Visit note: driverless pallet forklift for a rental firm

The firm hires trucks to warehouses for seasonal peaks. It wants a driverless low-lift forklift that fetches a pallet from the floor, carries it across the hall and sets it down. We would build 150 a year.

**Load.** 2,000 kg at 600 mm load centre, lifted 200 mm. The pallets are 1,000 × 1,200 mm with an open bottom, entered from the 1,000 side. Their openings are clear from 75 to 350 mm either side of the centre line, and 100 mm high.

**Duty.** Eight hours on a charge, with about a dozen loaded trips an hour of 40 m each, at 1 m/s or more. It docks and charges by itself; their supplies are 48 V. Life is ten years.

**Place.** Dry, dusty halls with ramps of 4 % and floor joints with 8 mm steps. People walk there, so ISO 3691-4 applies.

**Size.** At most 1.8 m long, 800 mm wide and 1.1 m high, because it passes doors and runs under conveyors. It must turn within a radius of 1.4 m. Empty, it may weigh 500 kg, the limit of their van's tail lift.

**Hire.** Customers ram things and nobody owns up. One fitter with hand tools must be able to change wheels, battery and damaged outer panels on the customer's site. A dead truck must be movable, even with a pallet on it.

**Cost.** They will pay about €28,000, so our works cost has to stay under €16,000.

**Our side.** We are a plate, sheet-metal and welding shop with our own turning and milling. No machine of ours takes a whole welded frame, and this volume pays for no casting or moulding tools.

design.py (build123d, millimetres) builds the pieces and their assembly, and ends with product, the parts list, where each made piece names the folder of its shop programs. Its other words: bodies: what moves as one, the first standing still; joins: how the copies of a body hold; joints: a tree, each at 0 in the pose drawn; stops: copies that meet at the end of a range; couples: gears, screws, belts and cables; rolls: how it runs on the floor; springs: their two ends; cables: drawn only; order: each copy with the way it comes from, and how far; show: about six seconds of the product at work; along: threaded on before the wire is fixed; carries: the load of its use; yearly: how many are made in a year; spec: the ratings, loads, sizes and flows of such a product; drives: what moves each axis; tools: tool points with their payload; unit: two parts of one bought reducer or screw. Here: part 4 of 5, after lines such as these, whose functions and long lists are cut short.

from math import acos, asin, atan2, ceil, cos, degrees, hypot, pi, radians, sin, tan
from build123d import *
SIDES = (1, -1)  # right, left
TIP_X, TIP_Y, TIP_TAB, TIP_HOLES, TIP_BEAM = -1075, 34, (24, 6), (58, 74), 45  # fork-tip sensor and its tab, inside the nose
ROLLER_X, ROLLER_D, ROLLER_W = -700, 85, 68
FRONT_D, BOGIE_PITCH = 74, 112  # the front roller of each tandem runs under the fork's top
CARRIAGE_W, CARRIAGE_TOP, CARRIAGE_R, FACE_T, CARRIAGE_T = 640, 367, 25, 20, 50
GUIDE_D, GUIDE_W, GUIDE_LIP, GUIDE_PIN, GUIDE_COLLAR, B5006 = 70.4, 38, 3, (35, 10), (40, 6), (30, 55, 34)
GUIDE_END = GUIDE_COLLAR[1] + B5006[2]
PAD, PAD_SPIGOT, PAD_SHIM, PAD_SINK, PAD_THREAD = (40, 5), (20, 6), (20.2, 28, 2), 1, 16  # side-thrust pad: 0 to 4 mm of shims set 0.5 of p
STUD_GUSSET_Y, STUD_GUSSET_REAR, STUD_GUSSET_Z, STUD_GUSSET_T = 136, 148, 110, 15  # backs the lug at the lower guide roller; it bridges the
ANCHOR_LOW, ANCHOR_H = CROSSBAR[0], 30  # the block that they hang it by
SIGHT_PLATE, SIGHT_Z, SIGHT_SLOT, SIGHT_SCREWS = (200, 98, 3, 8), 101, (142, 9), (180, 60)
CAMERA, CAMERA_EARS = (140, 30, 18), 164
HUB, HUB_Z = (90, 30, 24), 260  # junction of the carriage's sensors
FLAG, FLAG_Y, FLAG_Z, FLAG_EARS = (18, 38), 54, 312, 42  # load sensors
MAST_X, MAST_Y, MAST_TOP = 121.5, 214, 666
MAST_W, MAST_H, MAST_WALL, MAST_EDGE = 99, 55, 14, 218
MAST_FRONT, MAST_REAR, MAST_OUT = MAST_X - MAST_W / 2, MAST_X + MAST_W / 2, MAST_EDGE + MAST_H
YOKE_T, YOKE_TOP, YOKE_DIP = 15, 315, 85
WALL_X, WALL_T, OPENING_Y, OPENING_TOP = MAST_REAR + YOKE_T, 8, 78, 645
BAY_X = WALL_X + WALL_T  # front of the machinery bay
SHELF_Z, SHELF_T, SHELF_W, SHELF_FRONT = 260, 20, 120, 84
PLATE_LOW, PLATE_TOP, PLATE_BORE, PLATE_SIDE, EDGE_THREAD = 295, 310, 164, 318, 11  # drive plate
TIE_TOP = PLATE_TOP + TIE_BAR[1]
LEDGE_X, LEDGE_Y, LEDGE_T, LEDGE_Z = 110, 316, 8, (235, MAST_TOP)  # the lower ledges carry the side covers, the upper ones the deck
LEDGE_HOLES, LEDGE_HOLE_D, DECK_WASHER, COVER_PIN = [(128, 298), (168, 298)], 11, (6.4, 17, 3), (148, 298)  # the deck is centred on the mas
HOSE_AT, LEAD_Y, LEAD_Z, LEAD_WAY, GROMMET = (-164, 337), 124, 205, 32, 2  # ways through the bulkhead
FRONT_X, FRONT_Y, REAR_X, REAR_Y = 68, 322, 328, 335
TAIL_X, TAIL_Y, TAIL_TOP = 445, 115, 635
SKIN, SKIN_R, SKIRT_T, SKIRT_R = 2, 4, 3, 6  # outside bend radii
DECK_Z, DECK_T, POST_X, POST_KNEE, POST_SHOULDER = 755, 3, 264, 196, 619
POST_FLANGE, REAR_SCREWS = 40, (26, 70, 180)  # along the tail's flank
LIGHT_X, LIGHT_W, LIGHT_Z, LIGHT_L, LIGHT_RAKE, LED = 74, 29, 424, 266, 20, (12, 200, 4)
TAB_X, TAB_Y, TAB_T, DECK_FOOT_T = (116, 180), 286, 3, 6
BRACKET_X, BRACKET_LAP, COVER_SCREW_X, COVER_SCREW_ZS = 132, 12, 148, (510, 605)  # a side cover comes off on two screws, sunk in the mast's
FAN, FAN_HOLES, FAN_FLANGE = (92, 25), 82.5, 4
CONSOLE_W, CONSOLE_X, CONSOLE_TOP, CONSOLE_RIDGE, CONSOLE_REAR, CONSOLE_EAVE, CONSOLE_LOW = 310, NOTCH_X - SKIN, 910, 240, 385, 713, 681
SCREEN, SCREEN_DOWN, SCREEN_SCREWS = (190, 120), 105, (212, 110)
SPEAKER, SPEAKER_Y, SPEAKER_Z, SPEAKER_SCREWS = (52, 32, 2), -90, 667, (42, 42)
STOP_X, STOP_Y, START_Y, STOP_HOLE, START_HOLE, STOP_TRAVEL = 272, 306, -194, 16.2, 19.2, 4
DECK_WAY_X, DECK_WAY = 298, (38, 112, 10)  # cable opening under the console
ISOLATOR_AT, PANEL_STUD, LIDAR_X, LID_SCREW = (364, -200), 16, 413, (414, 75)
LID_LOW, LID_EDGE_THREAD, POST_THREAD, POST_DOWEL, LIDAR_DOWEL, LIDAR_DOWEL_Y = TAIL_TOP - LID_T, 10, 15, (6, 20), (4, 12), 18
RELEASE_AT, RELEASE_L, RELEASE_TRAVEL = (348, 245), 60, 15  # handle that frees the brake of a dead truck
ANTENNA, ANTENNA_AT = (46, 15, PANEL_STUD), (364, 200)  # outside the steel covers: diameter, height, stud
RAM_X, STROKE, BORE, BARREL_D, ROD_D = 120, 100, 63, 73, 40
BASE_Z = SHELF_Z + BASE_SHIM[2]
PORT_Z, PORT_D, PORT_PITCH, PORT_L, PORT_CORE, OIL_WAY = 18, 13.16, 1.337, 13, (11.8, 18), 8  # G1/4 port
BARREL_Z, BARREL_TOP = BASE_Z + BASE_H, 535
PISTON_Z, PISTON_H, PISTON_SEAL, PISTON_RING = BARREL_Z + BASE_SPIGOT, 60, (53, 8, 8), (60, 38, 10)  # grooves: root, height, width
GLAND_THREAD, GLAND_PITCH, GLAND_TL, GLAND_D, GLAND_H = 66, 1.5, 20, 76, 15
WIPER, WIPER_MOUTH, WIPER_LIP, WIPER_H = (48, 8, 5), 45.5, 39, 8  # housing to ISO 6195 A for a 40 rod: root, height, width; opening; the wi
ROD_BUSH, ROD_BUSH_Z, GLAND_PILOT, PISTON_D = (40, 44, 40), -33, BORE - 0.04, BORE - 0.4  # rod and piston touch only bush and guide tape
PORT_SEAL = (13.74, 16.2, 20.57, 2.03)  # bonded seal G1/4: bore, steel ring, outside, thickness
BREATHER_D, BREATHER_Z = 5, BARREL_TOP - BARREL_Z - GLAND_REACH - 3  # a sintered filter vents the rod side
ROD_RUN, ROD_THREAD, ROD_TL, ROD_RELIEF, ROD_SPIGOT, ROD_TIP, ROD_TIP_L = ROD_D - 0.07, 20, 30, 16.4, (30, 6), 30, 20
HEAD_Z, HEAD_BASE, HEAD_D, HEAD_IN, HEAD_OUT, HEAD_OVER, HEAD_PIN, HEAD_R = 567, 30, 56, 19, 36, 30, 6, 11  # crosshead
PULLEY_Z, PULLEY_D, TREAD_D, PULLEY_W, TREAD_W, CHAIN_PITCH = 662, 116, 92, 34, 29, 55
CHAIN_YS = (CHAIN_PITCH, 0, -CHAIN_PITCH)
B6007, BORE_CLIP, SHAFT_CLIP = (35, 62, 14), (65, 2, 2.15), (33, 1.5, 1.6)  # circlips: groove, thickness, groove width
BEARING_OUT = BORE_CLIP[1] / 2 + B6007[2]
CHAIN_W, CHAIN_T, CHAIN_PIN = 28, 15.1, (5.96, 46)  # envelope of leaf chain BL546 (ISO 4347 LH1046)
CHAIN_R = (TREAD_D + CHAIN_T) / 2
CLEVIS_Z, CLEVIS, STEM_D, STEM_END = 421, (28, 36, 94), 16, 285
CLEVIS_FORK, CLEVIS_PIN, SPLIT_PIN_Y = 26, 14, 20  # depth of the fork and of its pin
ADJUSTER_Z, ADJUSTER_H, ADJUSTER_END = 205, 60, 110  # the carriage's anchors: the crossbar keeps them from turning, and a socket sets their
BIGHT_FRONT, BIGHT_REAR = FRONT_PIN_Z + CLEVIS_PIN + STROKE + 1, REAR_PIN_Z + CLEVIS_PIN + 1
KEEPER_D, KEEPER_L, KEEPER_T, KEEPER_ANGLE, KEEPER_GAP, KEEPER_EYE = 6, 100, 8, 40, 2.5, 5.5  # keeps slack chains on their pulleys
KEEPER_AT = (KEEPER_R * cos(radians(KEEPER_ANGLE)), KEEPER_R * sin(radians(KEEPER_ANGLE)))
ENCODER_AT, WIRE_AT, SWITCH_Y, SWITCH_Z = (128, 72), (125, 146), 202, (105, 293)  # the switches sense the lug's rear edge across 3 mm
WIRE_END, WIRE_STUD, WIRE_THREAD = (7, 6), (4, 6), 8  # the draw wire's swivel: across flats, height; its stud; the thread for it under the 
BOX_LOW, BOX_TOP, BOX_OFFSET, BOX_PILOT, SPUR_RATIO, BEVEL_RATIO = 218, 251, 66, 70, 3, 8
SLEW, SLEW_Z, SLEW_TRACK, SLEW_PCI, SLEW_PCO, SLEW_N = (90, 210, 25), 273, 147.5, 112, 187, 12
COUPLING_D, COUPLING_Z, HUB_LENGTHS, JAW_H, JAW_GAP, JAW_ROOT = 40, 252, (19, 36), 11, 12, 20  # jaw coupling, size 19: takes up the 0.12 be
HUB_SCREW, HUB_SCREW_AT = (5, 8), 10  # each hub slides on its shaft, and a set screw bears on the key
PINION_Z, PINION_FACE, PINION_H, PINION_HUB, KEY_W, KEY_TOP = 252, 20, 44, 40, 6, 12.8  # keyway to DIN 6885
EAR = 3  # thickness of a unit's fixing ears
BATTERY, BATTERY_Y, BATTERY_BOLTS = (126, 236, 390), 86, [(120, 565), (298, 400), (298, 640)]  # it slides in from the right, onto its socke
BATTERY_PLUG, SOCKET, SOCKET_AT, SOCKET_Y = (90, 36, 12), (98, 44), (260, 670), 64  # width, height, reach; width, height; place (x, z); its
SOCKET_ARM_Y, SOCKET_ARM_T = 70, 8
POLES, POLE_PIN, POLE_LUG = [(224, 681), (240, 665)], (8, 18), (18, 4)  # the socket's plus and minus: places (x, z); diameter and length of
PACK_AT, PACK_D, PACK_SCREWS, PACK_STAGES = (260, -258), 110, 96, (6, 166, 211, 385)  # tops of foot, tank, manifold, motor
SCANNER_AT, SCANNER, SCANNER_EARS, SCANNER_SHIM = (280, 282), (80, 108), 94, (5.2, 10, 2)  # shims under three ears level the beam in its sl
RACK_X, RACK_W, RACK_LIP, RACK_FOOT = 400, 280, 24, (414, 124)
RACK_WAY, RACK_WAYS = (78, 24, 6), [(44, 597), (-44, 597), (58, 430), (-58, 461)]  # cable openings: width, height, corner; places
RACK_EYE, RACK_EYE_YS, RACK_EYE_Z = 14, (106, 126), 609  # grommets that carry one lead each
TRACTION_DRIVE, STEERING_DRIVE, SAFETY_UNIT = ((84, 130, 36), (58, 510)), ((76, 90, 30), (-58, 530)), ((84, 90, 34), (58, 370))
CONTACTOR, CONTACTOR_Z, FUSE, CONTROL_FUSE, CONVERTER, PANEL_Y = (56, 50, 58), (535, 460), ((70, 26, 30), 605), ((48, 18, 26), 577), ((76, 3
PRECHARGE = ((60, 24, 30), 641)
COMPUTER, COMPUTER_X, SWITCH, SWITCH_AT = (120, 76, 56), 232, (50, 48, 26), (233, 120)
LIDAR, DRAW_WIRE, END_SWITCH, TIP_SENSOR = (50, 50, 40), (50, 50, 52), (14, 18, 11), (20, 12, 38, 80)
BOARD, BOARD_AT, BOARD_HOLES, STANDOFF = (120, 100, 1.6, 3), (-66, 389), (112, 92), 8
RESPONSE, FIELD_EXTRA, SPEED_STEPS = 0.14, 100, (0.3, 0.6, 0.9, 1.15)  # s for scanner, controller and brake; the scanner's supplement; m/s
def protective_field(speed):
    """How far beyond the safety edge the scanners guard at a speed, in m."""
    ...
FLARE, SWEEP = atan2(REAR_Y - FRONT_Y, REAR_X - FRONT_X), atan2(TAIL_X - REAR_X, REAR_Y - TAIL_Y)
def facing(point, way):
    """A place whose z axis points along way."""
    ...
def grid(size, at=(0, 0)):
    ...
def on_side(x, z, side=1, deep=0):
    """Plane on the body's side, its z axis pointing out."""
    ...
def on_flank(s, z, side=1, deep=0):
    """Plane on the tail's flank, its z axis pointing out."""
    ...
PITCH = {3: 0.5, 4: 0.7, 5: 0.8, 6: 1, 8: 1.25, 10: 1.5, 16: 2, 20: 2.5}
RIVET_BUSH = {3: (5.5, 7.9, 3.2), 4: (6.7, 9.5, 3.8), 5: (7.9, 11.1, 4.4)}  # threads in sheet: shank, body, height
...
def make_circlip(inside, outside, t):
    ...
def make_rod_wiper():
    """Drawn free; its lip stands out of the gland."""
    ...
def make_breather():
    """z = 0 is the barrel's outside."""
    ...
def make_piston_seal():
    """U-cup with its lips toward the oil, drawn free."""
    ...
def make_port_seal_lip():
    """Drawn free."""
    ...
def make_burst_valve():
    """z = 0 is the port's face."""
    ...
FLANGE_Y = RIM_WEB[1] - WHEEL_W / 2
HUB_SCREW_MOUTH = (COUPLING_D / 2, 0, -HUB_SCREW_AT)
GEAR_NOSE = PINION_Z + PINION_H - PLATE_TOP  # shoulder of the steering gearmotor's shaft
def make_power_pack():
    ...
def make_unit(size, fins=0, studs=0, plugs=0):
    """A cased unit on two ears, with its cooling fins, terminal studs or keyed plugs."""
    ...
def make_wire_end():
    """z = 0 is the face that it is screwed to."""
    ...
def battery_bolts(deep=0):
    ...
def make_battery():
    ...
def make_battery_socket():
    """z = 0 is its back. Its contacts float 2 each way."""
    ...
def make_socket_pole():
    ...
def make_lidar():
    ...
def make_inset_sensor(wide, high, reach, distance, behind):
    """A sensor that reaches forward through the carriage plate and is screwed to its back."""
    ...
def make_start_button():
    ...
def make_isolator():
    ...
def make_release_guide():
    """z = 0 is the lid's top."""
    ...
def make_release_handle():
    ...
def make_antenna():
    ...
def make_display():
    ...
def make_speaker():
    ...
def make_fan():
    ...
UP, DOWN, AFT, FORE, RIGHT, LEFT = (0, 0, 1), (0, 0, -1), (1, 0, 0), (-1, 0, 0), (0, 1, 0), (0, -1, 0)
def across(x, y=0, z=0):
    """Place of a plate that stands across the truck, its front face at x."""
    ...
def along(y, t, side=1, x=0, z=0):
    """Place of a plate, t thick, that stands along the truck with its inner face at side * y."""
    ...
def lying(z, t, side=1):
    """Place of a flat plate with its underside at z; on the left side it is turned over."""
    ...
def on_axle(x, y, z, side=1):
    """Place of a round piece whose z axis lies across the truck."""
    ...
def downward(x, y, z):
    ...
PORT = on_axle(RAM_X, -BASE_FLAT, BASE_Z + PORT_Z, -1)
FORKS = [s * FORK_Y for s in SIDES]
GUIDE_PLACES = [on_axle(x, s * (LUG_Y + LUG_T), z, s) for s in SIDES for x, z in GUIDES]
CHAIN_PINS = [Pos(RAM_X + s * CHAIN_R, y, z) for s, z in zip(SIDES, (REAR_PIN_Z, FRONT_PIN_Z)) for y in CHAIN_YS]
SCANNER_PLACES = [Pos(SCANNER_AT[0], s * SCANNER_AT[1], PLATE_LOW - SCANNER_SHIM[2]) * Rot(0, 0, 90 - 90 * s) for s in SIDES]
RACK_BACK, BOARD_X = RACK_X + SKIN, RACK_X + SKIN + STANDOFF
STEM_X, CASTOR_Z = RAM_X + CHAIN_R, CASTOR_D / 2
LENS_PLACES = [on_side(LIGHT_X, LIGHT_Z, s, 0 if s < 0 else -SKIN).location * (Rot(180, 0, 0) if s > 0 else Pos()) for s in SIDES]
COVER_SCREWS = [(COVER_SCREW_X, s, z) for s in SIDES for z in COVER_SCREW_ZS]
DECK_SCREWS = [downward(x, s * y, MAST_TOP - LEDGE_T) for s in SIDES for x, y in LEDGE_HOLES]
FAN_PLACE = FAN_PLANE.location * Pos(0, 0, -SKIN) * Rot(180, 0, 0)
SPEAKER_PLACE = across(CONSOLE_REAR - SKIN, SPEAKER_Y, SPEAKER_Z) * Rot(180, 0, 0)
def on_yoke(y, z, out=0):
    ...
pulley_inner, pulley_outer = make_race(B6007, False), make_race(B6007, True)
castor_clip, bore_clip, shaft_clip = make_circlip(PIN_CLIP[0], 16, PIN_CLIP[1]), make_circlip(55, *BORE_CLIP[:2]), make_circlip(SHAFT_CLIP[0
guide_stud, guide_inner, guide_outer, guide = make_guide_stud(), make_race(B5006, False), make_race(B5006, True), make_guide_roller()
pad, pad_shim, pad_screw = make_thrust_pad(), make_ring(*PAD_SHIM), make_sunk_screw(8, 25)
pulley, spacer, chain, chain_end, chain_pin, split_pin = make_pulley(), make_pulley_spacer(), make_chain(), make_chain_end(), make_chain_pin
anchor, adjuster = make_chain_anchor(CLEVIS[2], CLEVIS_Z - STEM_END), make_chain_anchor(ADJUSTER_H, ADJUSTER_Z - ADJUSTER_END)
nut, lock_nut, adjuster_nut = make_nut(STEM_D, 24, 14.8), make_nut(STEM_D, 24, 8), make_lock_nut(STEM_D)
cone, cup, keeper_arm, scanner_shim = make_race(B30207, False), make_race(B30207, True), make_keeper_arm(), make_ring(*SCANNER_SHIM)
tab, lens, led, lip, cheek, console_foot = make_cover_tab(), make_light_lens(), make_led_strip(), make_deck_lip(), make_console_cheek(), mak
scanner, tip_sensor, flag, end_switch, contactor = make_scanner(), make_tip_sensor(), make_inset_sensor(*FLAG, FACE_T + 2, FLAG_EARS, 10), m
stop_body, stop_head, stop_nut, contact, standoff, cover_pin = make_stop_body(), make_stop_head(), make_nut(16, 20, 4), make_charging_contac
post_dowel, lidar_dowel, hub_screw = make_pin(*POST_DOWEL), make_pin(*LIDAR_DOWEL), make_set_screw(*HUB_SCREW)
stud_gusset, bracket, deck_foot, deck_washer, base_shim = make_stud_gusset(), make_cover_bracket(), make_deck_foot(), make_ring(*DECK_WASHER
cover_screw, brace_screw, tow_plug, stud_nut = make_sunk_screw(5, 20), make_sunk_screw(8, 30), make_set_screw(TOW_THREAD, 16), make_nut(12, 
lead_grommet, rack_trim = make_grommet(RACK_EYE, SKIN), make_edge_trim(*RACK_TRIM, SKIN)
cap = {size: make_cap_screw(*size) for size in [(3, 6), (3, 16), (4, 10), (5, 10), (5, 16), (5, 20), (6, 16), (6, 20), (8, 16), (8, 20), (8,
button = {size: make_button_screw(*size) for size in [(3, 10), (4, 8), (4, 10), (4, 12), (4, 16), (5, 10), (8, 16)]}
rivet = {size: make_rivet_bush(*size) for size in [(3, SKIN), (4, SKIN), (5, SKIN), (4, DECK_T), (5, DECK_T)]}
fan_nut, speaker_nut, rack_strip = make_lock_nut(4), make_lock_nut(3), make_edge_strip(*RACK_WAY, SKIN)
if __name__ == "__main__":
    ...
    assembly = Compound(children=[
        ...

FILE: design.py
        *[place * Pos(0, 0, GUIDE_COLLAR[1]) * guide_inner for place in GUIDE_PLACES],  # Guide inner ring
        *[place * Pos(0, 0, GUIDE_COLLAR[1]) * guide_outer for place in GUIDE_PLACES],  # Guide outer ring
        *[place * Pos(0, 0, GUIDE_END + GUIDE_LIP - GUIDE_W) * guide for place in GUIDE_PLACES],  # Guide roller
        *[place * Pos(0, 0, GUIDE_END) * pad_shim for place in GUIDE_PLACES],  # Pad shim
        *[place * Pos(0, 0, GUIDE_END + PAD_SHIM[2]) * pad for place in GUIDE_PLACES],  # Thrust pad
        *[place * Pos(0, 0, GUIDE_END + PAD_SHIM[2] + PAD[1] - PAD_SINK) * pad_screw for place in GUIDE_PLACES],  # Pad screw

        across(-SIGHT_PLATE[2], 0, SIGHT_Z) * make_sight_plate(),  # Sight plate-1
        *[facing((-SIGHT_PLATE[2], y, z), FORE) * button[4, 10] for y, z in SIGHT_HOLES],  # Sight screw
        across(FACE_T, 0, SIGHT_Z) * make_inset_sensor(*CAMERA, CAMERA_EARS, 22),  # Pallet camera-1
        across(FACE_T, 0, HUB_Z) * make_unit(HUB),  # Sensor hub-1
        *[across(FACE_T, s * FLAG_Y, FLAG_Z) * flag for s in SIDES],  # Load sensor
        *[across(FACE_T + EAR, y, z) * cap[4, 10] for y, z in CAMERA_HOLES + FLAG_HOLES],  # Sensor screw
        *[across(TIP_X + TIP_TAB[1], y + TIP_Y) * tip_sensor for y in FORKS],  # Tip sensor
        *[across(TIP_X + TIP_TAB[1] + TIP_SENSOR[1], y + TIP_Y, z) * cap[3, 16] for y in FORKS for z in TIP_HOLES],  # Tip screw

        Pos(RAM_X, 0, BASE_Z) * make_cylinder_base(),  # Cylinder base-1
        *[Pos(RAM_X + x, y, SHELF_Z) * base_shim for x, y in BASE_HOLES],  # Cylinder shim
        Pos(RAM_X, 0, BARREL_Z) * make_cylinder_barrel(),  # Cylinder barrel-1
        Pos(RAM_X, 0, BARREL_TOP) * make_cylinder_gland(),  # Cylinder gland-1
        Pos(RAM_X, 0, BARREL_TOP + ROD_BUSH_Z) * make_ring(*ROD_BUSH),  # Rod bush-1
        Pos(RAM_X, 0, BARREL_TOP + WIPER[1]) * make_rod_wiper(),  # Rod wiper-1
        on_axle(RAM_X, BARREL_D / 2, BARREL_Z + BREATHER_Z) * make_breather(),  # Breather-1
        PORT * make_ring(*PORT_SEAL[1:]),  # Port seal ring-1
        PORT * make_port_seal_lip(),  # Port seal lip-1
        PORT * make_burst_valve(),  # Burst valve-1
        *[downward(RAM_X + x, y, SHELF_Z - SHELF_T) * cap[10, 35] for x, y in BASE_HOLES],  # Cylinder screw
        Pos(RAM_X, 0, PISTON_Z) * make_piston(),  # Piston-1
        Pos(RAM_X, 0, PISTON_Z + PISTON_SEAL[1] + 0.3) * make_piston_seal(),  # Piston seal-1
        Pos(RAM_X, 0, PISTON_Z + PISTON_RING[1] + 0.15) * make_circlip(PISTON_RING[0], BORE - 0.02, PISTON_RING[2] - 0.3),  # Guide ring-1
        Pos(RAM_X, 0, PISTON_Z + PISTON_H) * make_piston_rod(),  # Piston rod-1
        Pos(RAM_X, 0, HEAD_Z) * make_crosshead(),  # Crosshead-1
        *[along((HEAD_IN + HEAD_OUT - KEEPER_T) / 2, KEEPER_T, s, RAM_X, PULLEY_Z) * keeper_arm for s in SIDES],  # Keeper arm
        on_axle(RAM_X + KEEPER_AT[0], -KEEPER_L / 2, PULLEY_Z + KEEPER_AT[1]) * make_pin(KEEPER_D, KEEPER_L),  # Chain keeper-1
        facing((RAM_X - 25, 0, HEAD_Z + ROD_TIP_L / 2), AFT) * make_pin(HEAD_PIN, 50),  # Crosshead pin-1
        on_axle(RAM_X, 0, PULLEY_Z) * make_pulley_shaft(),  # Pulley shaft-1
        Pos(RAM_X, (HEAD_IN + HEAD_OUT) / 2, PULLEY_Z + B6007[0] / 2 + 12) * make_set_screw(8, 12),  # Shaft screw-1
        *[on_axle(RAM_X, y, PULLEY_Z) * pulley for y in CHAIN_YS],  # Pulley
        *[on_axle(RAM_X, y - BORE_CLIP[1] / 2, PULLEY_Z) * bore_clip for y in CHAIN_YS],  # Pulley circlip
        *[on_axle(RAM_X, y + s * BORE_CLIP[1] / 2, PULLEY_Z, s) * pulley_outer for y in CHAIN_YS for s in SIDES],  # Pulley outer ring
        *[on_axle(RAM_X, y + s * BORE_CLIP[1] / 2, PULLEY_Z, s) * pulley_inner for y in CHAIN_YS for s in SIDES],  # Pulley inner ring
        *[on_axle(RAM_X, s * y, PULLEY_Z, s) * spacer for y in (BEARING_OUT + 0.05, HEAD_OUT + 0.05) for s in SIDES],  # Pulley spacer
        *[on_axle(RAM_X, s * (SHAFT_GROOVE + 0.05), PULLEY_Z, s) * shaft_clip for s in SIDES],  # Shaft circlip
        *[Pos(RAM_X, y, PULLEY_Z) * chain for y in CHAIN_YS],  # Lift chain
        *[place * chain_end for place in CHAIN_PINS],  # Chain end
        *[place * on_axle(0, 0, 0) * chain_pin for place in CHAIN_PINS],  # Chain pin
        *[place * Pos(0, s * SPLIT_PIN_Y, 0) * split_pin for place in CHAIN_PINS for s in SIDES],  # Split pin
        *[Pos(RAM_X - CHAIN_R, y, ADJUSTER_Z) * adjuster for y in CHAIN_YS],  # Chain adjuster
        *[downward(RAM_X - CHAIN_R, y, ANCHOR_LOW) * adjuster_nut for y in CHAIN_YS],  # Adjuster nut
        *[Pos(STEM_X, y, CLEVIS_Z) * anchor for y in CHAIN_YS],  # Chain anchor
        *[Pos(STEM_X, y, PLATE_TOP - 14.8) * Rot(0, 0, 30) * nut for y in CHAIN_YS],  # Anchor nut
        *[Pos(STEM_X, y, TIE_TOP) * Rot(0, 0, 30) * lock_nut for y in CHAIN_YS],  # Anchor locknut
        on_yoke(*ENCODER_AT) * make_unit(DRAW_WIRE),  # Height encoder-1
        facing((*WIRE_AT, STUD_GUSSET_Z), DOWN) * make_wire_end(),  # Wire end-1
        *[on_yoke(SWITCH_Y, z) * end_switch for z in SWITCH_Z],  # End switch
        *[on_yoke(y, z, EAR) * cap[4, 10] for y, z in ENCODER_HOLES + SWITCH_HOLES],  # Yoke screw

        Pos(*PACK_AT, PLATE_TOP) * make_power_pack(),  # Power pack-1
        *[Pos(x, y, PLATE_TOP + PACK_STAGES[0]) * cap[8, 20] for x, y in PACK_HOLES],  # Pack screw
        Pos(BAY_X, BATTERY_Y, PLATE_TOP) * make_battery(),  # Battery-1
        *[facing((WALL_X, y, z), FORE) * cap[8, 20] for y, z in BATTERY_BOLTS],  # Battery screw
        on_axle(SOCKET_AT[0], SOCKET_Y, SOCKET_AT[1]) * make_battery_socket(),  # Battery socket-1
        *[on_axle(x, SOCKET_Y, z) * make_socket_pole() for x, z in POLES],  # Socket pole
        *[on_axle(x, SOCKET_ARM_Y + SOCKET_ARM_T + EAR, z) * button[4, 10] for x, z in SOCKET_HOLES],  # Socket screw
        *[place * scanner for place in SCANNER_PLACES],  # Safety scanner
        *[downward(x, y, PLATE_LOW) * scanner_shim for x, y in SCANNER_HOLES],  # Scanner shim
        *[downward(x, y, PLATE_LOW - SCANNER_SHIM[2] - EAR) * cap[5, 16] for x, y in SCANNER_HOLES],  # Scanner screw
        *[across(BAY_X, PANEL_Y, z) * contactor for z in CONTACTOR_Z],  # Contactor
        across(BAY_X, PANEL_Y, FUSE[1]) * make_unit(FUSE[0], studs=2),  # Main fuse-1
        across(BAY_X, PANEL_Y, CONTROL_FUSE[1]) * make_unit(CONTROL_FUSE[0], studs=2),  # Control fuse-1
        across(BAY_X, PANEL_Y, CONVERTER[1]) * make_unit(CONVERTER[0], fins=7),  # Converter-1
        across(BAY_X, PANEL_Y, PRECHARGE[1]) * make_unit(PRECHARGE[0], studs=2),  # Precharge unit-1
        *[across(BAY_X + EAR, y, z) * cap[4, 10] for y, z in PANEL_HOLES],  # Panel screw
        Plane.XZ.location * make_control_rack(),  # Control rack-1
        *[across(RACK_BACK, y, z) * rivet[4, SKIN] for y, z in RACK_HOLES],  # Unit bush
        *[across(RACK_BACK, y, z) * rivet[3, SKIN] for y, z in BOARD_POSTS],  # Board bush
        *[Pos(x, y, LID_LOW) * rivet[4, SKIN] for x, y in LID_HOLES],  # Lid bush
        *[across(RACK_X, y, z) * rack_strip for y, z in RACK_WAYS],  # Rack grommet
        *[across(RACK_X, y, z) * lead_grommet for y, z in RACK_EYES],  # Lead grommet
        *[across(RACK_X, s * RACK_W / 2, (PLATE_TOP + LID_LOW) / 2) * Rot(0, 0, 90 - 90 * s) * rack_trim for s in SIDES],  # Rack trim
        *[Pos(x, y, PLATE_TOP + SKIN) * cap[6, 16] for x, y in RACK_FEET],  # Rack screw
        across(RACK_BACK, *TRACTION_DRIVE[1]) * make_unit(TRACTION_DRIVE[0], fins=9),  # Traction drive-1
        across(RACK_BACK, *STEERING_DRIVE[1]) * make_unit(STEERING_DRIVE[0], fins=7),  # Steering drive-1
        across(RACK_BACK, *SAFETY_UNIT[1]) * make_unit(SAFETY_UNIT[0], plugs=4),  # Safety controller-1
        *[across(RACK_BACK + EAR, y, z) * button[4, 8] for y, z in RACK_HOLES],  # Unit screw
        *[across(RACK_BACK, y, z) * standoff for y, z in BOARD_POSTS],  # Board standoff
        across(BOARD_X, *BOARD_AT) * make_output_board(),  # Output board-1
        *[across(BOARD_X + BOARD[2], y, z) * cap[3, 6] for y, z in BOARD_POSTS],  # Board screw

        Pos() * make_right_cover(),  # Right cover-1
        Pos() * make_left_cover(),  # Left cover-1
        *[lying(LEDGE_Z[0], TAB_T, s) * tab for s in SIDES],  # Cover tab
        *[lying(sum(COVER_SCREW_ZS) / 2, 0, s) * bracket for s in SIDES],  # Cover bracket
        *[on_axle(x, s * MAST_OUT, z, -s) * rivet[5, SKIN] for x, s, z in COVER_SCREWS],  # Cover bush
        *[place * lens for place in LENS_PLACES],  # Light lens
        *[on_side(LIGHT_X + LIGHT_W / 2 + 3, LIGHT_Z, s, LED[2]).location * led for s in SIDES],  # LED strip
        *[Pos(COVER_PIN[0], s * COVER_PIN[1], LEDGE_Z[0] + 16 - LEDGE_T) * cover_pin for s in SIDES],  # Cover pin
        *[on_axle(x, s * (MAST_OUT - MAST_WALL + (SINK[5] - SUNK_HEAD[5][0]) / 2), z, -s) * cover_screw for x, s, z in COVER_SCREWS],  # Cover screw
        Pos(0, 0, DECK_Z - DECK_T) * make_deck_plate(),  # Deck plate-1
        *[Pos(x, y, DECK_Z) * rivet[4, DECK_T] for x, y in DECK_UNIT_HOLES],  # Deck bush
        *[Pos(x, y, DECK_Z) * rivet[5, DECK_T] for x, y in CONSOLE_HOLES],  # Console bush
        Pos(DECK_WAY_X, 0, DECK_Z - DECK_T) * make_edge_strip(*DECK_WAY, DECK_T),  # Deck grommet-1
        Pos() * make_right_deck_side(),  # Right deck side-1
        Pos() * make_left_deck_side(),  # Left deck side-1
        Pos(0, 0, MAST_TOP) * make_deck_liner(),  # Deck liner-1
        *[along(MAST_Y, SKIN, s) * lip for s in SIDES],  # Deck lip
        across(REAR_X - DECK_T) * make_deck_back(),  # Deck back-1
        *[lying(MAST_TOP, DECK_FOOT_T, s) * deck_foot for s in SIDES],  # Deck foot
        *[place * deck_washer for place in DECK_SCREWS],  # Foot washer
        *[place * Pos(0, 0, DECK_WASHER[2]) * cap[6, 20] for place in DECK_SCREWS],  # Foot screw
        Pos() * make_battery_door(),  # Battery door-1
        DOOR_SCREW * button[4, 10],  # Door screw-1
        *[on_flank(at, PLATE_MID, s).location * button[5, 10] for at in REAR_SCREWS for s in SIDES],  # Flank screw
        *[Pos(STOP_X, s * STOP_Y, DECK_Z) * stop_body for s in SIDES],  # Stop button
        *[Pos(STOP_X, s * STOP_Y, DECK_Z) * stop_head for s in SIDES],  # Stop head
        *[Pos(STOP_X, s * STOP_Y, DECK_Z - DECK_T - 4) * stop_nut for s in SIDES],  # Stop nut
        Pos(STOP_X, START_Y, DECK_Z) * make_start_button(),  # Start button-1
        Pos(STOP_X, START_Y, DECK_Z - DECK_T - 4) * make_nut(19, 22, 4),  # Start nut-1
        Pos(COMPUTER_X, 0, DECK_Z) * Rot(0, 0, 90) * make_unit(COMPUTER, fins=11),  # Navigation computer-1
        Pos(*SWITCH_AT, DECK_Z) * make_unit(SWITCH, plugs=4),  # Network switch-1
        *[Pos(x, y, DECK_Z + EAR) * button[4, 8] for x, y in DECK_UNIT_HOLES],  # Deck screw
        Pos() * make_rear_cover(),  # Rear cover-1
        *[place * button[4, 10] for place in LID_EDGE_SCREWS],  # Tail screw
        Pos(0, 0, LID_LOW) * make_rear_lid(),  # Rear lid-1
        *[Pos(x, y, TAIL_TOP) * button[4, 16] for x, y in LID_HOLES],  # Lid screw
        *[Pos(x, y, TAIL_TOP) * cap[6, 20] for x, y in POST_SCREWS],  # Post screw
        *[Pos(x, y, TAIL_TOP - POST_DOWEL[1]) * post_dowel for x, y in POST_DOWELS],  # Post dowel
        *[Pos(x, y, LID_LOW) * lidar_dowel for x, y in LIDAR_DOWELS],  # Lidar dowel
        FAN_PLACE * make_fan(),  # Fan-1
        *[FAN_PLANE.location * Pos(p) * button[4, 12] for p in grid((FAN_HOLES, FAN_HOLES))],  # Fan screw
        *[FAN_PLACE * Pos(x, y, FAN_FLANGE) * fan_nut for x, y in grid((FAN_HOLES, FAN_HOLES))],  # Fan nut
        Pos(*ISOLATOR_AT, LID_LOW) * make_isolator(),  # Isolator-1
        Pos(*ISOLATOR_AT, TAIL_TOP) * make_nut(22, 27, 5),  # Isolator nut-1
        Pos(*ANTENNA_AT, TAIL_TOP) * make_antenna(),  # Antenna-1
        Pos(*ANTENNA_AT, LID_LOW - 4) * stud_nut,  # Antenna nut-1
        Pos(*RELEASE_AT, TAIL_TOP) * make_release_guide(),  # Release guide-1
        Pos(*RELEASE_AT, TAIL_TOP) * make_release_handle(),  # Release handle-1
        Pos(*RELEASE_AT, LID_LOW - 4) * stud_nut,  # Release nut-1
        Pos(LIDAR_X, 0, TAIL_TOP) * Rot(0, 0, 90) * make_lidar(),  # Navigation lidar-1
        *[Pos(x, y, TAIL_TOP + EAR) * button[4, 10] for x, y in LIDAR_HOLES],  # Lidar screw
        Plane.XZ.location * make_console_shell(),  # Console shell-1
        across(CONSOLE_X) * make_console_front(),  # Console front-1
        *[along(CONSOLE_W / 2 - SKIN, SKIN, s) * cheek for s in SIDES],  # Console cheek
        *[lying(DECK_Z, TAB_T, s) * console_foot for s in SIDES],  # Console foot
        *[Pos(x, y, DECK_Z + TAB_T) * cap[5, 10] for x, y in CONSOLE_HOLES],  # Console screw
        SPEAKER_PLACE * make_speaker(),  # Speaker-1
        *[across(CONSOLE_REAR, y, z) * button[3, 10] for y, z in grid(SPEAKER_SCREWS, (SPEAKER_Y, SPEAKER_Z))],  # Speaker screw
        *[SPEAKER_PLACE * Pos(x, y, SPEAKER[2]) * speaker_nut for x, y in grid(SPEAKER_SCREWS)],  # Speaker nut
        SCREEN_PLANE.location * make_display(),  # Display-1
        *[SCREEN_PLANE.location * Pos(x, y, 4) * button[4, 10] for x, y in grid(SCREEN_SCREWS)],  # Display screw
        *[SCREEN_PLANE.location * Pos(p) * rivet[4, SKIN] for p in grid(SCREEN_SCREWS)],  # Display bush
    ])


# ---------------------------------------------------------------- product

BLACK, GREY, BLUE = "#1d1d1f paint", "#3c3c3e paint", "#0084f5 paint"
S355, S235, DC01, C45, CRMO = "structural steel S355", "mild steel S235", "steel DC01", "steel C45", "alloy steel 42CrMo4"


def copies(name, *numbers):
    """Copies 1 to n of a piece, or first to last."""
    first, last = numbers if len(numbers) == 2 else (1, numbers[0] if numbers else 1)
    return [f"{name}-{k}" for k in range(first, last + 1)]


def twins(name, k):
    return copies(name, 2 * k - 1, 2 * k)


def made(material, finish, *names, **more):
    return {name: {"folder": name.lower().replace(" ", "_"), "material": material, "finish": finish, **more} for name in names}


def bought(what, material, finish, grams=None, **more):
    return {"bought": what, "material": material, "finish": finish, **({"grams": grams} if grams else {}), **more}


def standard(what, *names):
    return {name: {"bought": what} for name in names}


def thread(d, start, end, male=False, pitch=None):
    return {"male": male, "d": d, "pitch": pitch or PITCH[d], "from": list(start), "to": list(end)}


def put(names, way, travel, **more):
    return {"put": [names] if isinstance(names, str) else names, "from": list(way), "travel": travel, **more}


def first(*names):
    return {"put": list(names)}


def group(name, *steps):
    return {"group": name, "steps": list(steps)}


def each_side(names, travel, way=RIGHT):
    """The right copy goes in from way, the left one from its mirror image."""
    return [put(name, (way[0], s * way[1], way[2]), travel) for name, s in zip(names, SIDES)]


def hinge(name, on, at, axis, **more):
    return {"name": name, "type": "hinge", "on": on, "moves": name, "at": list(at), "axis": list(axis), **more}


def slide(name, on, at, travel, **more):
    return {"name": name, "type": "slide", "on": on, "moves": name, "at": list(at), "axis": list(UP), "range": list(travel), **more}


def cable(d, finish, *stations, bend=None):
    """A cable through stations (x, y, z), on the frame or on the body named first; its corners are bent to the radius bend, or to 3.2 d."""
    stations = [s if isinstance(s[0], str) else ("frame", *s) for s in stations]
    points = [Vector(*s[1:]) for s in stations]
    ways = [(b - a).normalized() for a, b in zip(points, points[1:])]
    through = [(stations[0][0], points[0], ways[0])]
    for k in range(1, len(points) - 1):
        room = min((points[k] - points[j]).length * (0.9 if j in (0, len(points) - 1) else 0.48) for j in (k - 1, k + 1))
        reach = min(room, max((bend or 3.2 * d) * tan(radians(ways[k - 1].get_angle(ways[k])) / 2), 2 * d))
        through += [(stations[k][0], points[k] - ways[k - 1] * reach, ways[k - 1]), (stations[k][0], points[k] + ways[k] * reach, ways[k])]
    through.append((stations[-1][0], points[-1], ways[-1]))
    return {"d": d, "finish": finish, "through": [[body, [round(v, 1) for v in p], [round(v, 3) for v in way]] for body, p, way in through]}


def chain_line(k, y):
    """The line along which lift chain k runs, from its end on the frame over the pulley to its end on the carriage."""
    wrap = [(body, radians(a)) for body, a in (("ram", 0), ("ram", 35), (f"pulley {k}", 142), ("ram", 145), ("ram", 180))]
    return {"d": CHAIN_T - 2, "finish": "blackened steel", "through": [
        ["frame", [STEM_X, y, BIGHT_REAR], list(UP)],
        *[[body, [RAM_X + CHAIN_R * cos(a), y, PULLEY_Z + CHAIN_R * sin(a)], [-sin(a), 0, cos(a)]] for body, a in wrap],
        ["lift", [RAM_X - CHAIN_R, y, BIGHT_FRONT], list(DOWN)]]}


HANDS = ("right", "left")
CHANNELS = ["Right mast channel-1", "Left mast channel-1"]
ROLLERS = [(f"{hand} {kind}", f"{name}-{k}") for kind, name in (("roller", "Load roller"), ("front roller", "Front roller")) for k, hand in enumerate(HANDS, 1)]
FLANK = (cos(SWEEP), sin(SWEEP), 0)
GEARBOX = "spur and bevel wheel gearbox 24:1, 450 N m, upright input, sealed taper roller bearings"
TRACTION_MOTOR = "servo motor 48 V 2 kW, 110 frame, 7.6 N m at 2500 rpm, with 24 V 25 W 16 N m spring brake, release yoke and SIL 2 safety encoder, IP54"
COUPLING = "jaw coupling size 19, 40 across, keyed bores 19, 64 Shore D spider, 26 N m"
STEERING_MOTOR = "servo motor 48 V 400 W, 1.27 N m at 3000 rpm, with 50:1 planetary gearbox and SIL 2 absolute safety encoder"
SLEWING = "bolted crossed roller bearing 90 x 210 x 25, sealed, plain holes in both rings, static 76.8 kN"
CHAIN = "leaf chain BL546, pitch 15.875, 66.7 kN, cut to length"
GUIDE_BEARING = "sealed full-complement roller bearing SL04 5006-PP, 30 x 55 x 34, static 67 kN"
BONDED_SEAL = "bonded seal G 1/4, 13.74 x 20.57 x 2.03, nitrile, 400 bar"
STOP = "emergency stop button 16 mm, 37 mm head, twist release, 2 NC"
RELEASE = "spring-return pull handle for a Bowden cable, not locking, 15 mm travel, M12 stud, 1 NC contact"
FIELDS = ", ".join(f"{protective_field(speed)} m to {speed} m/s" for speed in SPEED_STEPS)
BATTERY_SOCKET = "floating blind-mate battery socket 80 V 150 A, with charging and signal poles"
CHARGER = "charging contact block 60 V 50 A, two poles"
EDGE = "pressure-sensitive safety edge 26 x 20 on an aluminium rail, 8k2, bent to the skirt"
RED, BLACK_LEAD, ORANGE, GREY_LEAD, GREEN = "red rubber", "black rubber", "orange rubber", "grey plastic", "green plastic"


def edge_threads(side):
    return [thread(5, (p * Pos(0, 0, -SKIRT_T)).position, (p * Pos(0, 0, -SKIRT_T - 9)).position) for p in edge_screws(side)]


PIECES = {
    **made(S355, BLACK, "Bulkhead", "Leg", "Mast yoke", "Right mast channel", "Left mast channel", "Cylinder shelf", "Shelf rib", "Drive plate", "Plate brace", "Anchor bar", "Cover ledge", "Castor housing", "Cable arm",
           "Socket arm", "Bumper rail", "Tail stay", "Rocker"),
    **made(S235, BLACK, "Right skirt", "Left skirt", "Lid post", "Rear lid"),
    **made(S355, GREY, "Carriage plate", "Carriage frame", "Fork top", "Fork bar", "Heel bar", "Carriage lug", "Lug gusset", "Stud gusset", "Chain guide", "Anchor block", "Guide stud", "Cylinder base"),

    **made(S355, GREY, "Cylinder barrel", threads=[thread(GLAND_THREAD, (0, 0, BARREL_TOP - BARREL_Z), (0, 0, BARREL_TOP - BARREL_Z - GLAND_TL), pitch=GLAND_PITCH)]),
    **made("ductile iron", "blackened steel", "Cylinder gland", threads=[thread(GLAND_THREAD, (0, 0, -4), (0, 0, -GLAND_TL), True, GLAND_PITCH)]),
    **made("ductile iron", "steel", "Piston", threads=[thread(ROD_THREAD, (0, 0, PISTON_H - ROD_SPIGOT[1] - 1), (0, 0, PISTON_THREAD))]),
    **made(C45, "chrome", "Piston rod", threads=[thread(ROD_THREAD, (0, 0, -ROD_SPIGOT[1] - 5), (0, 0, -ROD_TL), True)]),
    **made(S235, GREY, "Tip tab"),
    **made(S355, "zinc steel", "Castor stem", "Castor arm", "Wheel rim"),
    **made(C45, "zinc steel", "Load axle", "Tandem pin", "Castor axle"),
    **made(C45, "blackened steel", "Pulley", "Pulley spacer", "Guide roller"),
    **made("phosphor bronze", "bronze", "Thrust pad"),
    **made(S355, "blackened steel", "Crosshead", "Keeper arm"),
    **made(CRMO, "blackened steel", "Pulley shaft", "Ring gear", "Steering pinion"),
    **made("aluminium 6061-T6", "aluminium", "Motor adapter"),
    **made(DC01, GREY, "Sight plate"),
    **made(DC01, BLACK, "Chain guard", "Gear guard", "Guard wall", "Guard floor", "Right cover", "Left cover", "Cover tab", "Cover bracket", "Rear cover", "Console shell", "Console front", "Console cheek", "Console foot"),
    **made(DC01, BLUE, "Deck plate", "Right deck side", "Left deck side", "Deck liner", "Deck lip", "Deck back", "Battery door"),
    **made(S235, BLUE, "Fork nose", "Deck foot"),
    **made("galvanised steel DX51D", "zinc steel", "Control rack"),
    **made("acrylic", "#0084f5 plastic", "Light lens"),
    **made("FR4", "green plastic", "Output board"),
    "Right safety edge": bought(EDGE + ", right", "aluminium rail and rubber profile", "#a08878 paint", 420, threads=edge_threads(1)),
    "Left safety edge": bought(EDGE + ", left", "aluminium rail and rubber profile", "#a08878 paint", 420, threads=edge_threads(-1)),
    "Charging block": bought(CHARGER, "PA6-GF30 V0", "black plastic", 170),
    "Charging contact": bought(CHARGER, "copper", "copper", 47),
    **{f"{name} grommet": bought(f"cable grommet for a {d} mm hole in a {t} mm wall", "rubber EPDM", "black rubber")
       for name, d, t in (("Mast", LEAD_WAY, YOKE_T + WALL_T), ("Wall", LEAD_WAY, WALL_T), ("Plate", PLATE_WAY_D, PLATE_TOP - PLATE_LOW), ("Lead", RACK_EYE, SKIN))},
    "Rack trim": bought("self-gripping edge trim clip for 2 mm sheet, cut to length", "rubber EPDM", "black rubber"),
    **{f"{name} grommet": bought(f"grommet strip for {t} mm sheet, cut to length", "rubber EPDM", "black rubber") for name, t in (("Rack", SKIN), ("Deck", DECK_T))},
    # 2000 kg puts 460 kg on each of the four load rollers, and 580 when it stands 50 off centre
    **{name: bought(f"pallet truck load roller {d} x {ROLLER_W}, polyurethane on a steel core, 600 kg", "steel and polyurethane", "#3a3a3a plastic", grams) for name, d, grams in (("Load roller", ROLLER_D, 990), ("Front roller", FRONT_D, 780))},
    **{name: bought("ball bearing 6204-2RS, 20 x 47 x 14", "bearing steel", "ground steel", 53) for name in ("Roller outer ring", "Roller inner ring")},
    "Roller shim": bought("shim ring DIN 988 20 x 28 x 1", "steel", "steel"),
    "Rocker bush": bought("wrapped composite bush 20 x 23 x 10", "bronze", "bronze"),
    "Tandem circlip": bought("shaft circlip DIN 471 20 x 1.2", "spring steel", "blackened steel", flexible=True),
    "Crosshead pin": bought("spring pin ISO 8752 6 x 50", "spring steel", "blackened steel"),
    "Chain keeper": bought("spring pin ISO 8752 6 x 100", "spring steel", "blackened steel"),
    "Castor bush": bought("wrapped composite bush 20 x 23 x 25", "bronze", "bronze"),
    "Castor wheel": bought("polyurethane wheel 80 x 25, bore 12, ball-bearing, 150 kg", "cast iron and polyurethane", "#3a3a3a plastic", 380),
    "Castor circlip": bought("shaft circlip DIN 471 12 x 1", "spring steel", "blackened steel", flexible=True),
    "Thrust bearing": bought("thrust ball bearing 51104, 20 x 35 x 10", "bearing steel", "ground steel", 38),  # its upper washer stays with the spring
    **made("spring steel", "blackened steel", "Castor spring"),
    "Stem washer": bought("large washer ISO 7093 M8", "steel", "zinc steel"), "Foot washer": bought("thick washer DIN 7349 M6, 6.4 x 17 x 3", "steel", "zinc steel"),
    "Slewing outer ring": bought(SLEWING, "bearing steel", "ground steel", 3041),
    "Slewing inner ring": bought(SLEWING, "bearing steel", "ground steel", 1859),
    "Gearbox housing": bought(GEARBOX, "cast iron", "#4a5560 paint", 8500, threads=[thread(8, (x, y, BOX_TOP), (x, y, BOX_TOP - 14)) for x, y in RING_HOLES]),
    "Gearbox output": bought(GEARBOX, "steel", "steel", threads=[thread(10, (x, y, FLANGE_Y), (x, y, FLANGE_Y + 15)) for x, y in RIM_HOLES]),
    **{name: bought(GEARBOX, "steel", "ground steel") for name in ("Gearbox input", "Gearbox layshaft", "Gearbox bearing cup", "Gearbox bearing cone")},
    "Drive tyre": bought("bonded tread 210 x 70 x 170, polyurethane 93 Shore A, 900 kg", "polyurethane", "#3a3a3a plastic", 1040),
    **{name: bought(COUPLING, "sintered steel", "steel", threads=[thread(HUB_SCREW[0], HUB_SCREW_MOUTH, (COUPLING_D / 2 - HUB_SCREW[1], 0, -HUB_SCREW_AT))]) for name in ("Gearbox hub", "Motor hub")},
    "Coupling spider": bought(COUPLING, "TPU", "green rubber"),
    "Traction motor housing": bought(TRACTION_MOTOR, "aluminium", "black paint", 1800),
    "Traction stator": bought(TRACTION_MOTOR, "electrical steel and copper", "copper", 3500),
    "Traction rotor": bought(TRACTION_MOTOR, "steel", "steel", 2600),
    "Traction brake": bought(TRACTION_MOTOR, "steel", "zinc steel", 2400),
    "Traction brake disc": bought(TRACTION_MOTOR, "aluminium", "dark grey paint", 190),
    "Traction encoder": bought(TRACTION_MOTOR, "aluminium", "black plastic", 120),
    "Steering gearmotor": bought(STEERING_MOTOR, "aluminium and steel", "black paint", 2600),
    "Steering output": bought(STEERING_MOTOR, "steel", "steel", threads=[thread(6, (0, 0, GEAR_NOSE - PINION_H + 1), (0, 0, GEAR_NOSE - PINION_H + 17))]),
    "Steering rotor": bought(STEERING_MOTOR, "steel", "steel"),
    "Pinion washer": bought("shaft end washer 6.6 x 26 x 3", "steel", "zinc steel"),
    **{name: bought(GUIDE_BEARING, "bearing steel", "ground steel", 175) for name in ("Guide inner ring", "Guide outer ring")},
    "Pad shim": bought("shim rings DIN 988 20 x 28, stacked to 2 mm", "steel", "steel"),
    "Scanner shim": bought("shim rings DIN 988 5 x 10, stacked to 2 mm", "steel", "steel"),
    "Cylinder shim": bought("shim washers 10.5 x 26 in steps of 0.05, stacked to 1 mm", "steel", "steel"),
    "Pallet camera": bought("3D pallet camera 24 V 5 W, Ethernet", "aluminium", "black plastic", 260),
    "Sensor hub": bought("sensor hub 24 V 1 W, Ethernet, five keyed M8 sockets, two of them wired straight through", "PBT-GF30", "black plastic", 90),
    "Load sensor": bought("photoelectric load sensor 24 V 1 W", "PBT-GF30", "#3c3c3e plastic", 35),
    "Tip sensor": bought("photoelectric fork-tip sensor 24 V 1 W with test input", "PBT-GF30", "black plastic", 18),
    "Rod wiper": bought("wiper ring ISO 6195 A 40 x 48 x 5, 8 high", "rubber NBR", "black rubber"),
    "Rod bush": bought("wrapped composite bush 40 x 44 x 40, PTFE-lined, dry-running", "bronze", "bronze"),
    "Breather": bought("sintered bronze breather filter M5", "brass", "brass", threads=[thread(BREATHER_D, (0, 0, 0), (0, 0, -4), True)]),
    "Piston seal": bought("hydraulic piston seal 63 x 53 x 7.4, polyurethane u-cup, 400 bar", "TPU", "#2a7fd0 rubber"),
    "Guide ring": bought("piston guide tape 63 x 60 x 9.7, bronze-filled", "PTFE", "brown plastic", flexible=True),
    "Burst valve": bought("hose burst valve G1/4, 350 bar, with hose nut", "steel", "zinc steel", threads=[thread(PORT_D, (0, 0, 0), (0, 0, 2 - PORT_L), True, PORT_PITCH)]),
    "Port seal ring": bought(BONDED_SEAL, "steel", "zinc steel", 2),
    "Port seal lip": bought(BONDED_SEAL, "rubber NBR", "black rubber"),
    "Pulley circlip": bought("bore circlip DIN 472 62 x 2", "spring steel", "blackened steel", flexible=True),
    "Shaft circlip": bought("shaft circlip DIN 471 35 x 1.5", "spring steel", "blackened steel", flexible=True),
    **{name: bought("ball bearing 6007-2RS, 35 x 62 x 14", "bearing steel", "blackened steel", 75) for name in ("Pulley outer ring", "Pulley inner ring")},
    "Lift chain": bought(CHAIN, "alloy steel", "blackened steel", 1100), "Chain end": bought(CHAIN, "alloy steel", "blackened steel", 200),
    **{name: bought(f"leaf chain anchor for BL546, M16 x {stem}", "alloy steel", "blackened steel", threads=[thread(STEM_D, (0, 0, -10), (0, 0, -stem), True)])
       for name, stem in (("Chain anchor", CLEVIS_Z - STEM_END), ("Chain adjuster", ADJUSTER_Z - ADJUSTER_END))},
    "Chain pin": bought("anchor pin for BL546, 5.96 x 46", "alloy steel", "blackened steel"),
    "Split pin": bought("split pin ISO 1234 1.6 x 12", "steel", "blackened steel", flexible=True),
    "Adjuster nut": bought("prevailing-torque nut ISO 7040 M16, class 10", "steel", "zinc steel", threads=[thread(STEM_D, (0, 0, 0), (0, 0, LOCK_NUT[STEM_D][2]))]),
    "Height encoder": bought("draw-wire encoder 500 mm, 24 V, CANopen", "aluminium", "black plastic", 240),
    "Wire end": bought("swivel end for a draw wire, M4 x 6 stud", "steel", "zinc steel", threads=[thread(WIRE_STUD[0], (0, 0, 0), (0, 0, -WIRE_STUD[1]), True)]),
    "End switch": bought("inductive limit switch 24 V, range 5 mm", "PBT-GF30", "black plastic", 8),
    "Power pack": bought("hydraulic power pack 48 V 1.5 kW: motor, gear pump 4.7 l/min, 1.4 l tank, check valve, 160 bar relief, flow regulator, 24 V lowering valve", "steel and aluminium", "#505860 paint", 11500),
    "Battery": bought("lithium iron phosphate battery 48 V 46 Ah with BMS protection, thermistors and a fused, switched charging port", "steel case and cells", "#28508c paint", 22000,
                      threads=[thread(8, *ends) for ends in zip(battery_bolts(), battery_bolts(15))]),
    "Battery socket": bought(BATTERY_SOCKET, "PBT-GF30 V0", "black plastic", 130),
    "Socket pole": bought(BATTERY_SOCKET, "copper", "copper"),  # the charging and signal poles aren't drawn
    "Safety scanner": bought(f"safety laser scanner 275 degrees, 24 V 4 W, 70 ms, 3 m protective range; fields set to {FIELDS}", "aluminium", "#e0b800 paint", 850),
    "Contactor": bought("DC contactor 48 V 100 A, 24 V coil, with mirror contact", "PBT-GF30 V0", "black plastic", 380),
    "Precharge unit": bought("precharge relay 48 V 10 A with 47 ohm 25 W resistor, 24 V coil", "PBT-GF30 V0", "black plastic", 90),
    "Main fuse": bought("slow fuse 100 A 80 V in its holder", "PBT-GF30 V0", "red plastic", 90),
    "Control fuse": bought("fuse 10 A 80 V in its holder", "PBT-GF30 V0", "red plastic", 35),
    "Converter": bought("DC-DC converter 48 V to 24 V, 240 W, fused", "aluminium", "aluminium", 300),
    "Traction drive": bought("servo drive 48 V, 50 A rated, 125 A peak, CANopen, safe torque off", "aluminium", "aluminium", 680),
    "Steering drive": bought("servo drive 48 V, 12 A rated, 30 A peak, CANopen, safe torque off", "aluminium", "aluminium", 330),
    "Safety controller": bought("two-channel safety controller 24 V 5 W with safe speed, direction and angle monitoring from two encoders", "PC V0", "yellow plastic", 280),
    "Board standoff": bought("hexagon standoff M3 x 8, male and female", "brass", "brass", threads=[thread(3, (0, 0, 0), (0, 0, -6), True), thread(3, (0, 0, STANDOFF), (0, 0, STANDOFF - 6))]),
    "LED strip": bought("LED strip 24 V 2 W, 200 mm", "PC", "white plastic", 12),
    "Stop button": bought(STOP, "PA6", "#00e8d8 plastic", 12, threads=[thread(16, (0, 0, 0), (0, 0, -16), True, 1)]),
    "Stop head": bought(STOP, "PA6", "#00e8d8 plastic", 14),
    "Stop nut": bought("panel nut M16 x 1", "brass", "zinc steel", threads=[thread(16, (0, 0, 0), (0, 0, 4), pitch=1)]),
    "Start button": bought("flush push button 19 mm, 24 V, 1 NO", "stainless steel", "#8a7a70 paint", 25, threads=[thread(19, (0, 0, 0), (0, 0, -16), True, 1)]),
    "Start nut": bought("panel nut M19 x 1", "brass", "zinc steel", threads=[thread(19, (0, 0, 0), (0, 0, 4), pitch=1)]),
    "Isolator": bought("battery isolator switch 48 V 150 A", "PA6-GF30 V0", "red plastic", 160, threads=[thread(22, (0, 0, 0), (0, 0, PANEL_STUD), True, 1)]),
    "Isolator nut": bought("panel nut M22 x 1", "brass", "zinc steel", threads=[thread(22, (0, 0, 0), (0, 0, 5), pitch=1)]),
    "Navigation computer": bought("fanless navigation computer 24 V 25 W with Wi-Fi, Bluetooth and 5G radio", "aluminium", "dark grey paint", 800),
    "Network switch": bought("Ethernet switch 24 V 3 W", "aluminium", "blue paint", 110),
    "Fan": bought("axial fan 92 x 92 x 25, 24 V 2.9 W, 87 m3/h", "PBT-GF30", "black plastic", 85),  # its rotor is drawn in one with its frame
    "Navigation lidar": bought("navigation lidar 270 degrees, 24 V 4 W, with locating hole and slot", "PC", "black plastic", 160),
    "Speaker": bought("voice loudspeaker 52 mm, 8 ohm 5 W", "steel", "zinc steel", 106),
    "Antenna": bought("puck antenna for Wi-Fi, Bluetooth and 5G, M12 stud", "ABS", "black plastic", 45, threads=[thread(12, (0, 0, 0), (0, 0, -ANTENNA[2]), True, 1)]),
    **{f"{name} nut": bought("panel nut M12 x 1", "brass", "zinc steel", threads=[thread(12, (0, 0, 0), (0, 0, 4), pitch=1)]) for name in ("Antenna", "Release")},
    "Release guide": bought(RELEASE, "steel", "zinc steel", threads=[thread(12, (0, 0, 0), (0, 0, -PANEL_STUD), True, 1)]),
    "Release handle": bought(RELEASE, "steel", "red paint", 40),
    "Display": bought("touch display 8 inch, 24 V 7 W", "PC", "black plastic", 620),
    **standard("ISO4762 M3x6", "Board screw"), **standard("ISO4762 M3x16", "Tip screw"), **standard("ISO4762 M4x10", "Sensor screw", "Yoke screw", "Panel screw"),
    **standard("ISO4762 M5x10", "Edge screw", "Console screw", "Guard screw"), **standard("ISO4762 M5x16", "Scanner screw"), **standard("ISO4762 M5x20", "Charger screw"),
    **standard("ISO4762 M6x16", "Pinion screw", "Rack screw"), **standard("ISO4762 M6x20", "Gearmotor screw", "Post screw", "Foot screw"),
    **standard("ISO4762 M8x16", "Stem screw"), **standard("ISO4762 M8x20", "Pack screw", "Battery screw"), **standard("ISO4762 M8x25", "Slewing screw", "Motor screw"), **standard("ISO4762 M8x45", "Plate screw"), **standard("ISO4762 M8x70", "Ring screw"),
    **standard("ISO4762 M10x25", "Wheel screw"), **standard("ISO4762 M10x30", "Bumper screw"), **standard("ISO4762 M10x35", "Cylinder screw"), **standard("ISO4762 M16x40", "Mast stop"),
    **standard("ISO10642 M8x25", "Pad screw"), **standard("ISO10642 M8x30", "Brace screw"), **standard("ISO4026 M16x16", "Tow plug"), **standard("ISO7380 M8x16", "Skirt screw"), **standard("ISO7380 M4x16", "Lid screw"),
    **standard("ISO7380 M4x8", "Unit screw", "Deck screw"), **standard("ISO7380 M4x10", "Display screw", "Lidar screw", "Tail screw", "Door screw", "Socket screw"), **standard("ISO7380 M5x10", "Flank screw"),
    **standard("ISO7380 M3x10", "Speaker screw"), **standard("ISO10511 M3", "Speaker nut"), **standard("ISO7380 M4x12", "Fan screw"), **standard("ISO10511 M4", "Fan nut"),
    **{f"{name} bush": bought(f"round rivet bush M{m} for {t} mm sheet", "steel", "zinc steel", threads=[thread(m, (0, 0, 0), (0, 0, -t - RIVET_BUSH[m][2]))])
       for name, m, t in (("Board", 3, SKIN), ("Unit", 4, SKIN), ("Lid", 4, SKIN), ("Display", 4, SKIN), ("Cover", 5, SKIN), ("Deck", 4, DECK_T), ("Console", 5, DECK_T))},
    "Sight screw": {"bought": "ISO7380 M4x10", "finish": "blackened steel"}, "Cover screw": {"bought": "ISO10642 M5x20", "finish": "blackened steel"},
    **standard("ISO4026 M5x8", "Hub screw"), **standard("ISO4026 M6x16", "Cover pin"), **standard("ISO4026 M8x12", "Shaft screw"), **standard("ISO2338 6x20", "Post dowel"), **standard("ISO2338 4x12", "Lidar dowel"),
    "Anchor nut": {"bought": "ISO4032 M16", "finish": "blackened steel"}, "Anchor locknut": {"bought": "ISO4035 M16", "finish": "blackened steel"},
}

BODIES = {
    "frame": ["Bulkhead-1"],
    "lift": ["Carriage plate-1", "Carriage frame-1", *copies("Fork top", 2), *copies("Fork bar", 4), *copies("Heel bar", 4), *copies("Fork nose", 2), *copies("Tip tab", 2), *copies("Carriage lug", 2), *copies("Lug gusset", 2), *copies("Stud gusset", 2),
             "Chain guide-1", "Anchor block-1", *copies("Chain adjuster", 3), *copies("Adjuster nut", 3), *copies("Chain end", 4, 6), *copies("Chain pin", 4, 6), *copies("Split pin", 7, 12),
             *[copy for name in ("Guide stud", "Guide inner ring", "Pad shim", "Thrust pad", "Pad screw") for copy in copies(name, 4)],
             "Sight plate-1", *copies("Sight screw", 4), "Pallet camera-1", "Sensor hub-1", *copies("Load sensor", 2), *copies("Sensor screw", 8), *copies("Tip sensor", 2), *copies("Tip screw", 4), "Wire end-1"],
    # Each chain is pinned to an anchor on the frame and to one on the carriage; its bight rides with the ram, and a cable follows its line from end to end
    "ram": ["Piston rod-1", "Piston-1", "Piston seal-1", "Guide ring-1", "Crosshead-1", *copies("Keeper arm", 2), "Chain keeper-1", "Crosshead pin-1", "Pulley shaft-1", "Shaft screw-1", *copies("Pulley inner ring", 6), *copies("Pulley spacer", 4), *copies("Shaft circlip", 2), *copies("Lift chain", 3)],
    **{f"pulley {k}": [f"Pulley-{k}", f"Pulley circlip-{k}", *copies("Pulley outer ring", 2 * k - 1, 2 * k)] for k in (1, 2, 3)},
    **{f"guide {k}": [f"Guide roller-{k}", f"Guide outer ring-{k}"] for k in (1, 2, 3, 4)},
    "steering": ["Slewing inner ring-1", "Ring gear-1", "Motor adapter-1", *copies("Ring screw", SLEW_N), "Gearbox housing-1", *copies("Gearbox bearing cup", 2), "Traction motor housing-1", "Traction stator-1", "Traction brake-1", "Traction encoder-1", *copies("Motor screw", 4)],
    "traction": ["Gearbox output-1", *copies("Gearbox bearing cone", 2), "Wheel rim-1", "Drive tyre-1", *copies("Wheel screw", 6)],
    "layshaft": ["Gearbox layshaft-1"],
    "traction rotor": ["Traction rotor-1", "Motor hub-1", "Coupling spider-1", "Gearbox hub-1", *copies("Hub screw", 2), "Gearbox input-1", "Traction brake disc-1"],
    "pinion": ["Steering output-1", "Steering pinion-1", "Pinion washer-1", "Pinion screw-1"],
    "steering rotor": ["Steering rotor-1"],
    **{f"{hand} tandem": [*twins("Rocker", k), *twins("Rocker bush", k), *[copy for j in (k, k + 2) for copy in (f"Load axle-{j}", *twins("Roller inner ring", j), *twins("Roller shim", j))]] for k, hand in enumerate(HANDS, 1)},
    **{joint: [copy, *twins("Roller outer ring", k)] for k, (joint, copy) in enumerate(ROLLERS, 1)},
    **{f"{hand} castor": [f"{name}-{k}" for name in ("Castor stem", "Castor arm", "Castor axle", "Thrust bearing", "Stem washer", "Stem screw")] + copies("Castor circlip", 2 * k - 1, 2 * k) for k, hand in enumerate(HANDS, 1)},
    **{f"castor wheel {k}": [f"Castor wheel-{k}"] for k in (1, 2, 3, 4)},
    **{f"{hand} stop": [f"Stop head-{k}"] for k, hand in enumerate(HANDS, 1)},
    "brake release": ["Release handle-1"],
}

# MAG fillet welds on frame and carriage, throat 0.5 of the thinner piece; TIG seams, ground flush, on the covers.
# Each fork is welded through the carriage plate's bevel before the frame goes on, and then in the frame's bevel; on the face the weld is built up and ground to an R16 blend.
# Rated load gives 155 MPa ahead of the blend and 255 in it: class 200 for the notch stress, 0.9 million lifts. The mast channels are welded through their bevels to the legs, whose roots bear 140 MPa.
# Each end of the anchor bar is welded in both bevels of the yoke's horn, and by fillets to the horn's front and the bulkhead's back.
WELDS = [
    ("Mast yoke-1", "Bulkhead-1"), ("Cylinder shelf-1", "Mast yoke-1"), ("Anchor bar-1", "Mast yoke-1"), ("Anchor bar-1", "Bulkhead-1"), ("Chain guard-1", "Bulkhead-1"), ("Gear guard-1", "Bulkhead-1"), ("Cable arm-1", "Bulkhead-1"), ("Socket arm-1", "Bulkhead-1"), ("Socket arm-1", "Chain guard-1"),
    ("Bumper rail-1", "Right skirt-1"), ("Bumper rail-2", "Left skirt-1"), *[(channel, other) for k, channel in enumerate(CHANNELS, 1) for other in (f"Leg-{k}", "Mast yoke-1", *twins("Cover ledge", k))],
    ("Carriage frame-1", "Carriage plate-1"), ("Anchor block-1", "Carriage frame-1"), ("Chain guide-1", "Carriage frame-1"), ("Cylinder barrel-1", "Cylinder base-1"),
    ("Right deck side-1", "Deck plate-1"), ("Left deck side-1", "Deck plate-1"), ("Deck liner-1", "Deck plate-1"), ("Deck back-1", "Deck plate-1"), ("Console front-1", "Console shell-1"), ("Guard floor-1", "Guard wall-1"),
    *[(a.format(k), b.format(k)) for k in (1, 2) for a, b in [
        ("Leg-{}", "Bulkhead-1"), ("Leg-{}", "Mast yoke-1"), ("Tail stay-{}", "Drive plate-1"), ("Lid post-{}", "Drive plate-1"),
        ("Shelf rib-{}", "Cylinder shelf-1"), ("Shelf rib-{}", "Mast yoke-1"), ("Plate brace-{}", "Bulkhead-1"), ("Castor housing-{}", "Drive plate-1"), ("Castor arm-{}", "Castor stem-{}"),
        ("Fork top-{}", "Carriage plate-1"), ("Fork top-{}", "Carriage frame-1"), ("Fork nose-{}", "Fork top-{}"), ("Tip tab-{}", "Fork top-{}"), ("Carriage lug-{}", "Carriage frame-1"), ("Lug gusset-{}", "Carriage lug-{}"), ("Lug gusset-{}", "Carriage frame-1"),
        ("Stud gusset-{}", "Carriage lug-{}"), ("Stud gusset-{}", "Carriage frame-1"),
        ("Keeper arm-{}", "Crosshead-1"), ("Deck lip-{}", "Deck plate-1"), ("Console cheek-{}", "Console shell-1"), ("Console cheek-{}", "Console front-1"), ("Console foot-{}", "Console cheek-{}")]],
    *[pair_ for k in (1, 2, 3, 4) for side in [(k + 1) // 2] for pair_ in [
        (f"Fork bar-{k}", f"Fork top-{side}"), (f"Fork bar-{k}", "Carriage plate-1"), (f"Fork bar-{k}", "Carriage frame-1"), (f"Fork bar-{k}", f"Fork nose-{side}"), (f"Heel bar-{k}", f"Fork bar-{k}"),
        (f"Heel bar-{k}", f"Fork top-{side}"), (f"Guide stud-{k}", f"Carriage lug-{side}")]],
    *[(f"{piece}-{k}", f"{hand.title()} {sheet}-1") for k, hand in enumerate(HANDS, 1) for piece, sheet in (("Cover tab", "cover"), ("Cover bracket", "cover"), ("Deck foot", "deck side"))],
]
PRESSES = [
    ("Crosshead pin-1", "Crosshead-1"), ("Crosshead pin-1", "Piston rod-1"), ("Rod bush-1", "Cylinder gland-1"),
    *[(a.format(k), b.format(k)) for k in (1, 2) for a, b in [("Castor axle-{}", "Castor arm-{}"), ("Post dowel-{}", "Lid post-{}"), ("Lidar dowel-{}", "Rear lid-1"), ("Chain keeper-1", "Keeper arm-{}")]],
    *[(f"{a}-{k}", f"{b}-{k}") for a, b in [("Rocker bush", "Rocker"), ("Guide outer ring", "Guide roller"), ("Guide inner ring", "Guide stud")] for k in (1, 2, 3, 4)],
    *[(f"Load axle-{j}", f"Rocker-{2 * k}") for k in (1, 2) for j in (k, k + 2)],
    *[(ring, copy) for k, (_, copy) in enumerate(ROLLERS, 1) for ring in twins("Roller outer ring", k)],
    *[(f"{a}-{k}", f"{b}-{(k + 1) // 2}") for a, b, count in [("Castor bush", "Castor housing", 4), ("Pulley outer ring", "Pulley", 6)] for k in range(1, count + 1)],
    # The bushes' serrated shanks are pressed in and then riveted over
    *[(bush, sheet) for name, count, sheet in (("Board", 4, "Control rack-1"), ("Unit", 6, "Control rack-1"), ("Lid", 2, "Control rack-1"), ("Display", 4, "Console shell-1"), ("Deck", 4, "Deck plate-1"), ("Console", 4, "Deck plate-1"))
      for bush in copies(f"{name} bush", count)],
    *[(bush, f"Cover bracket-{k}") for k in (1, 2) for bush in twins("Cover bush", k)],
]
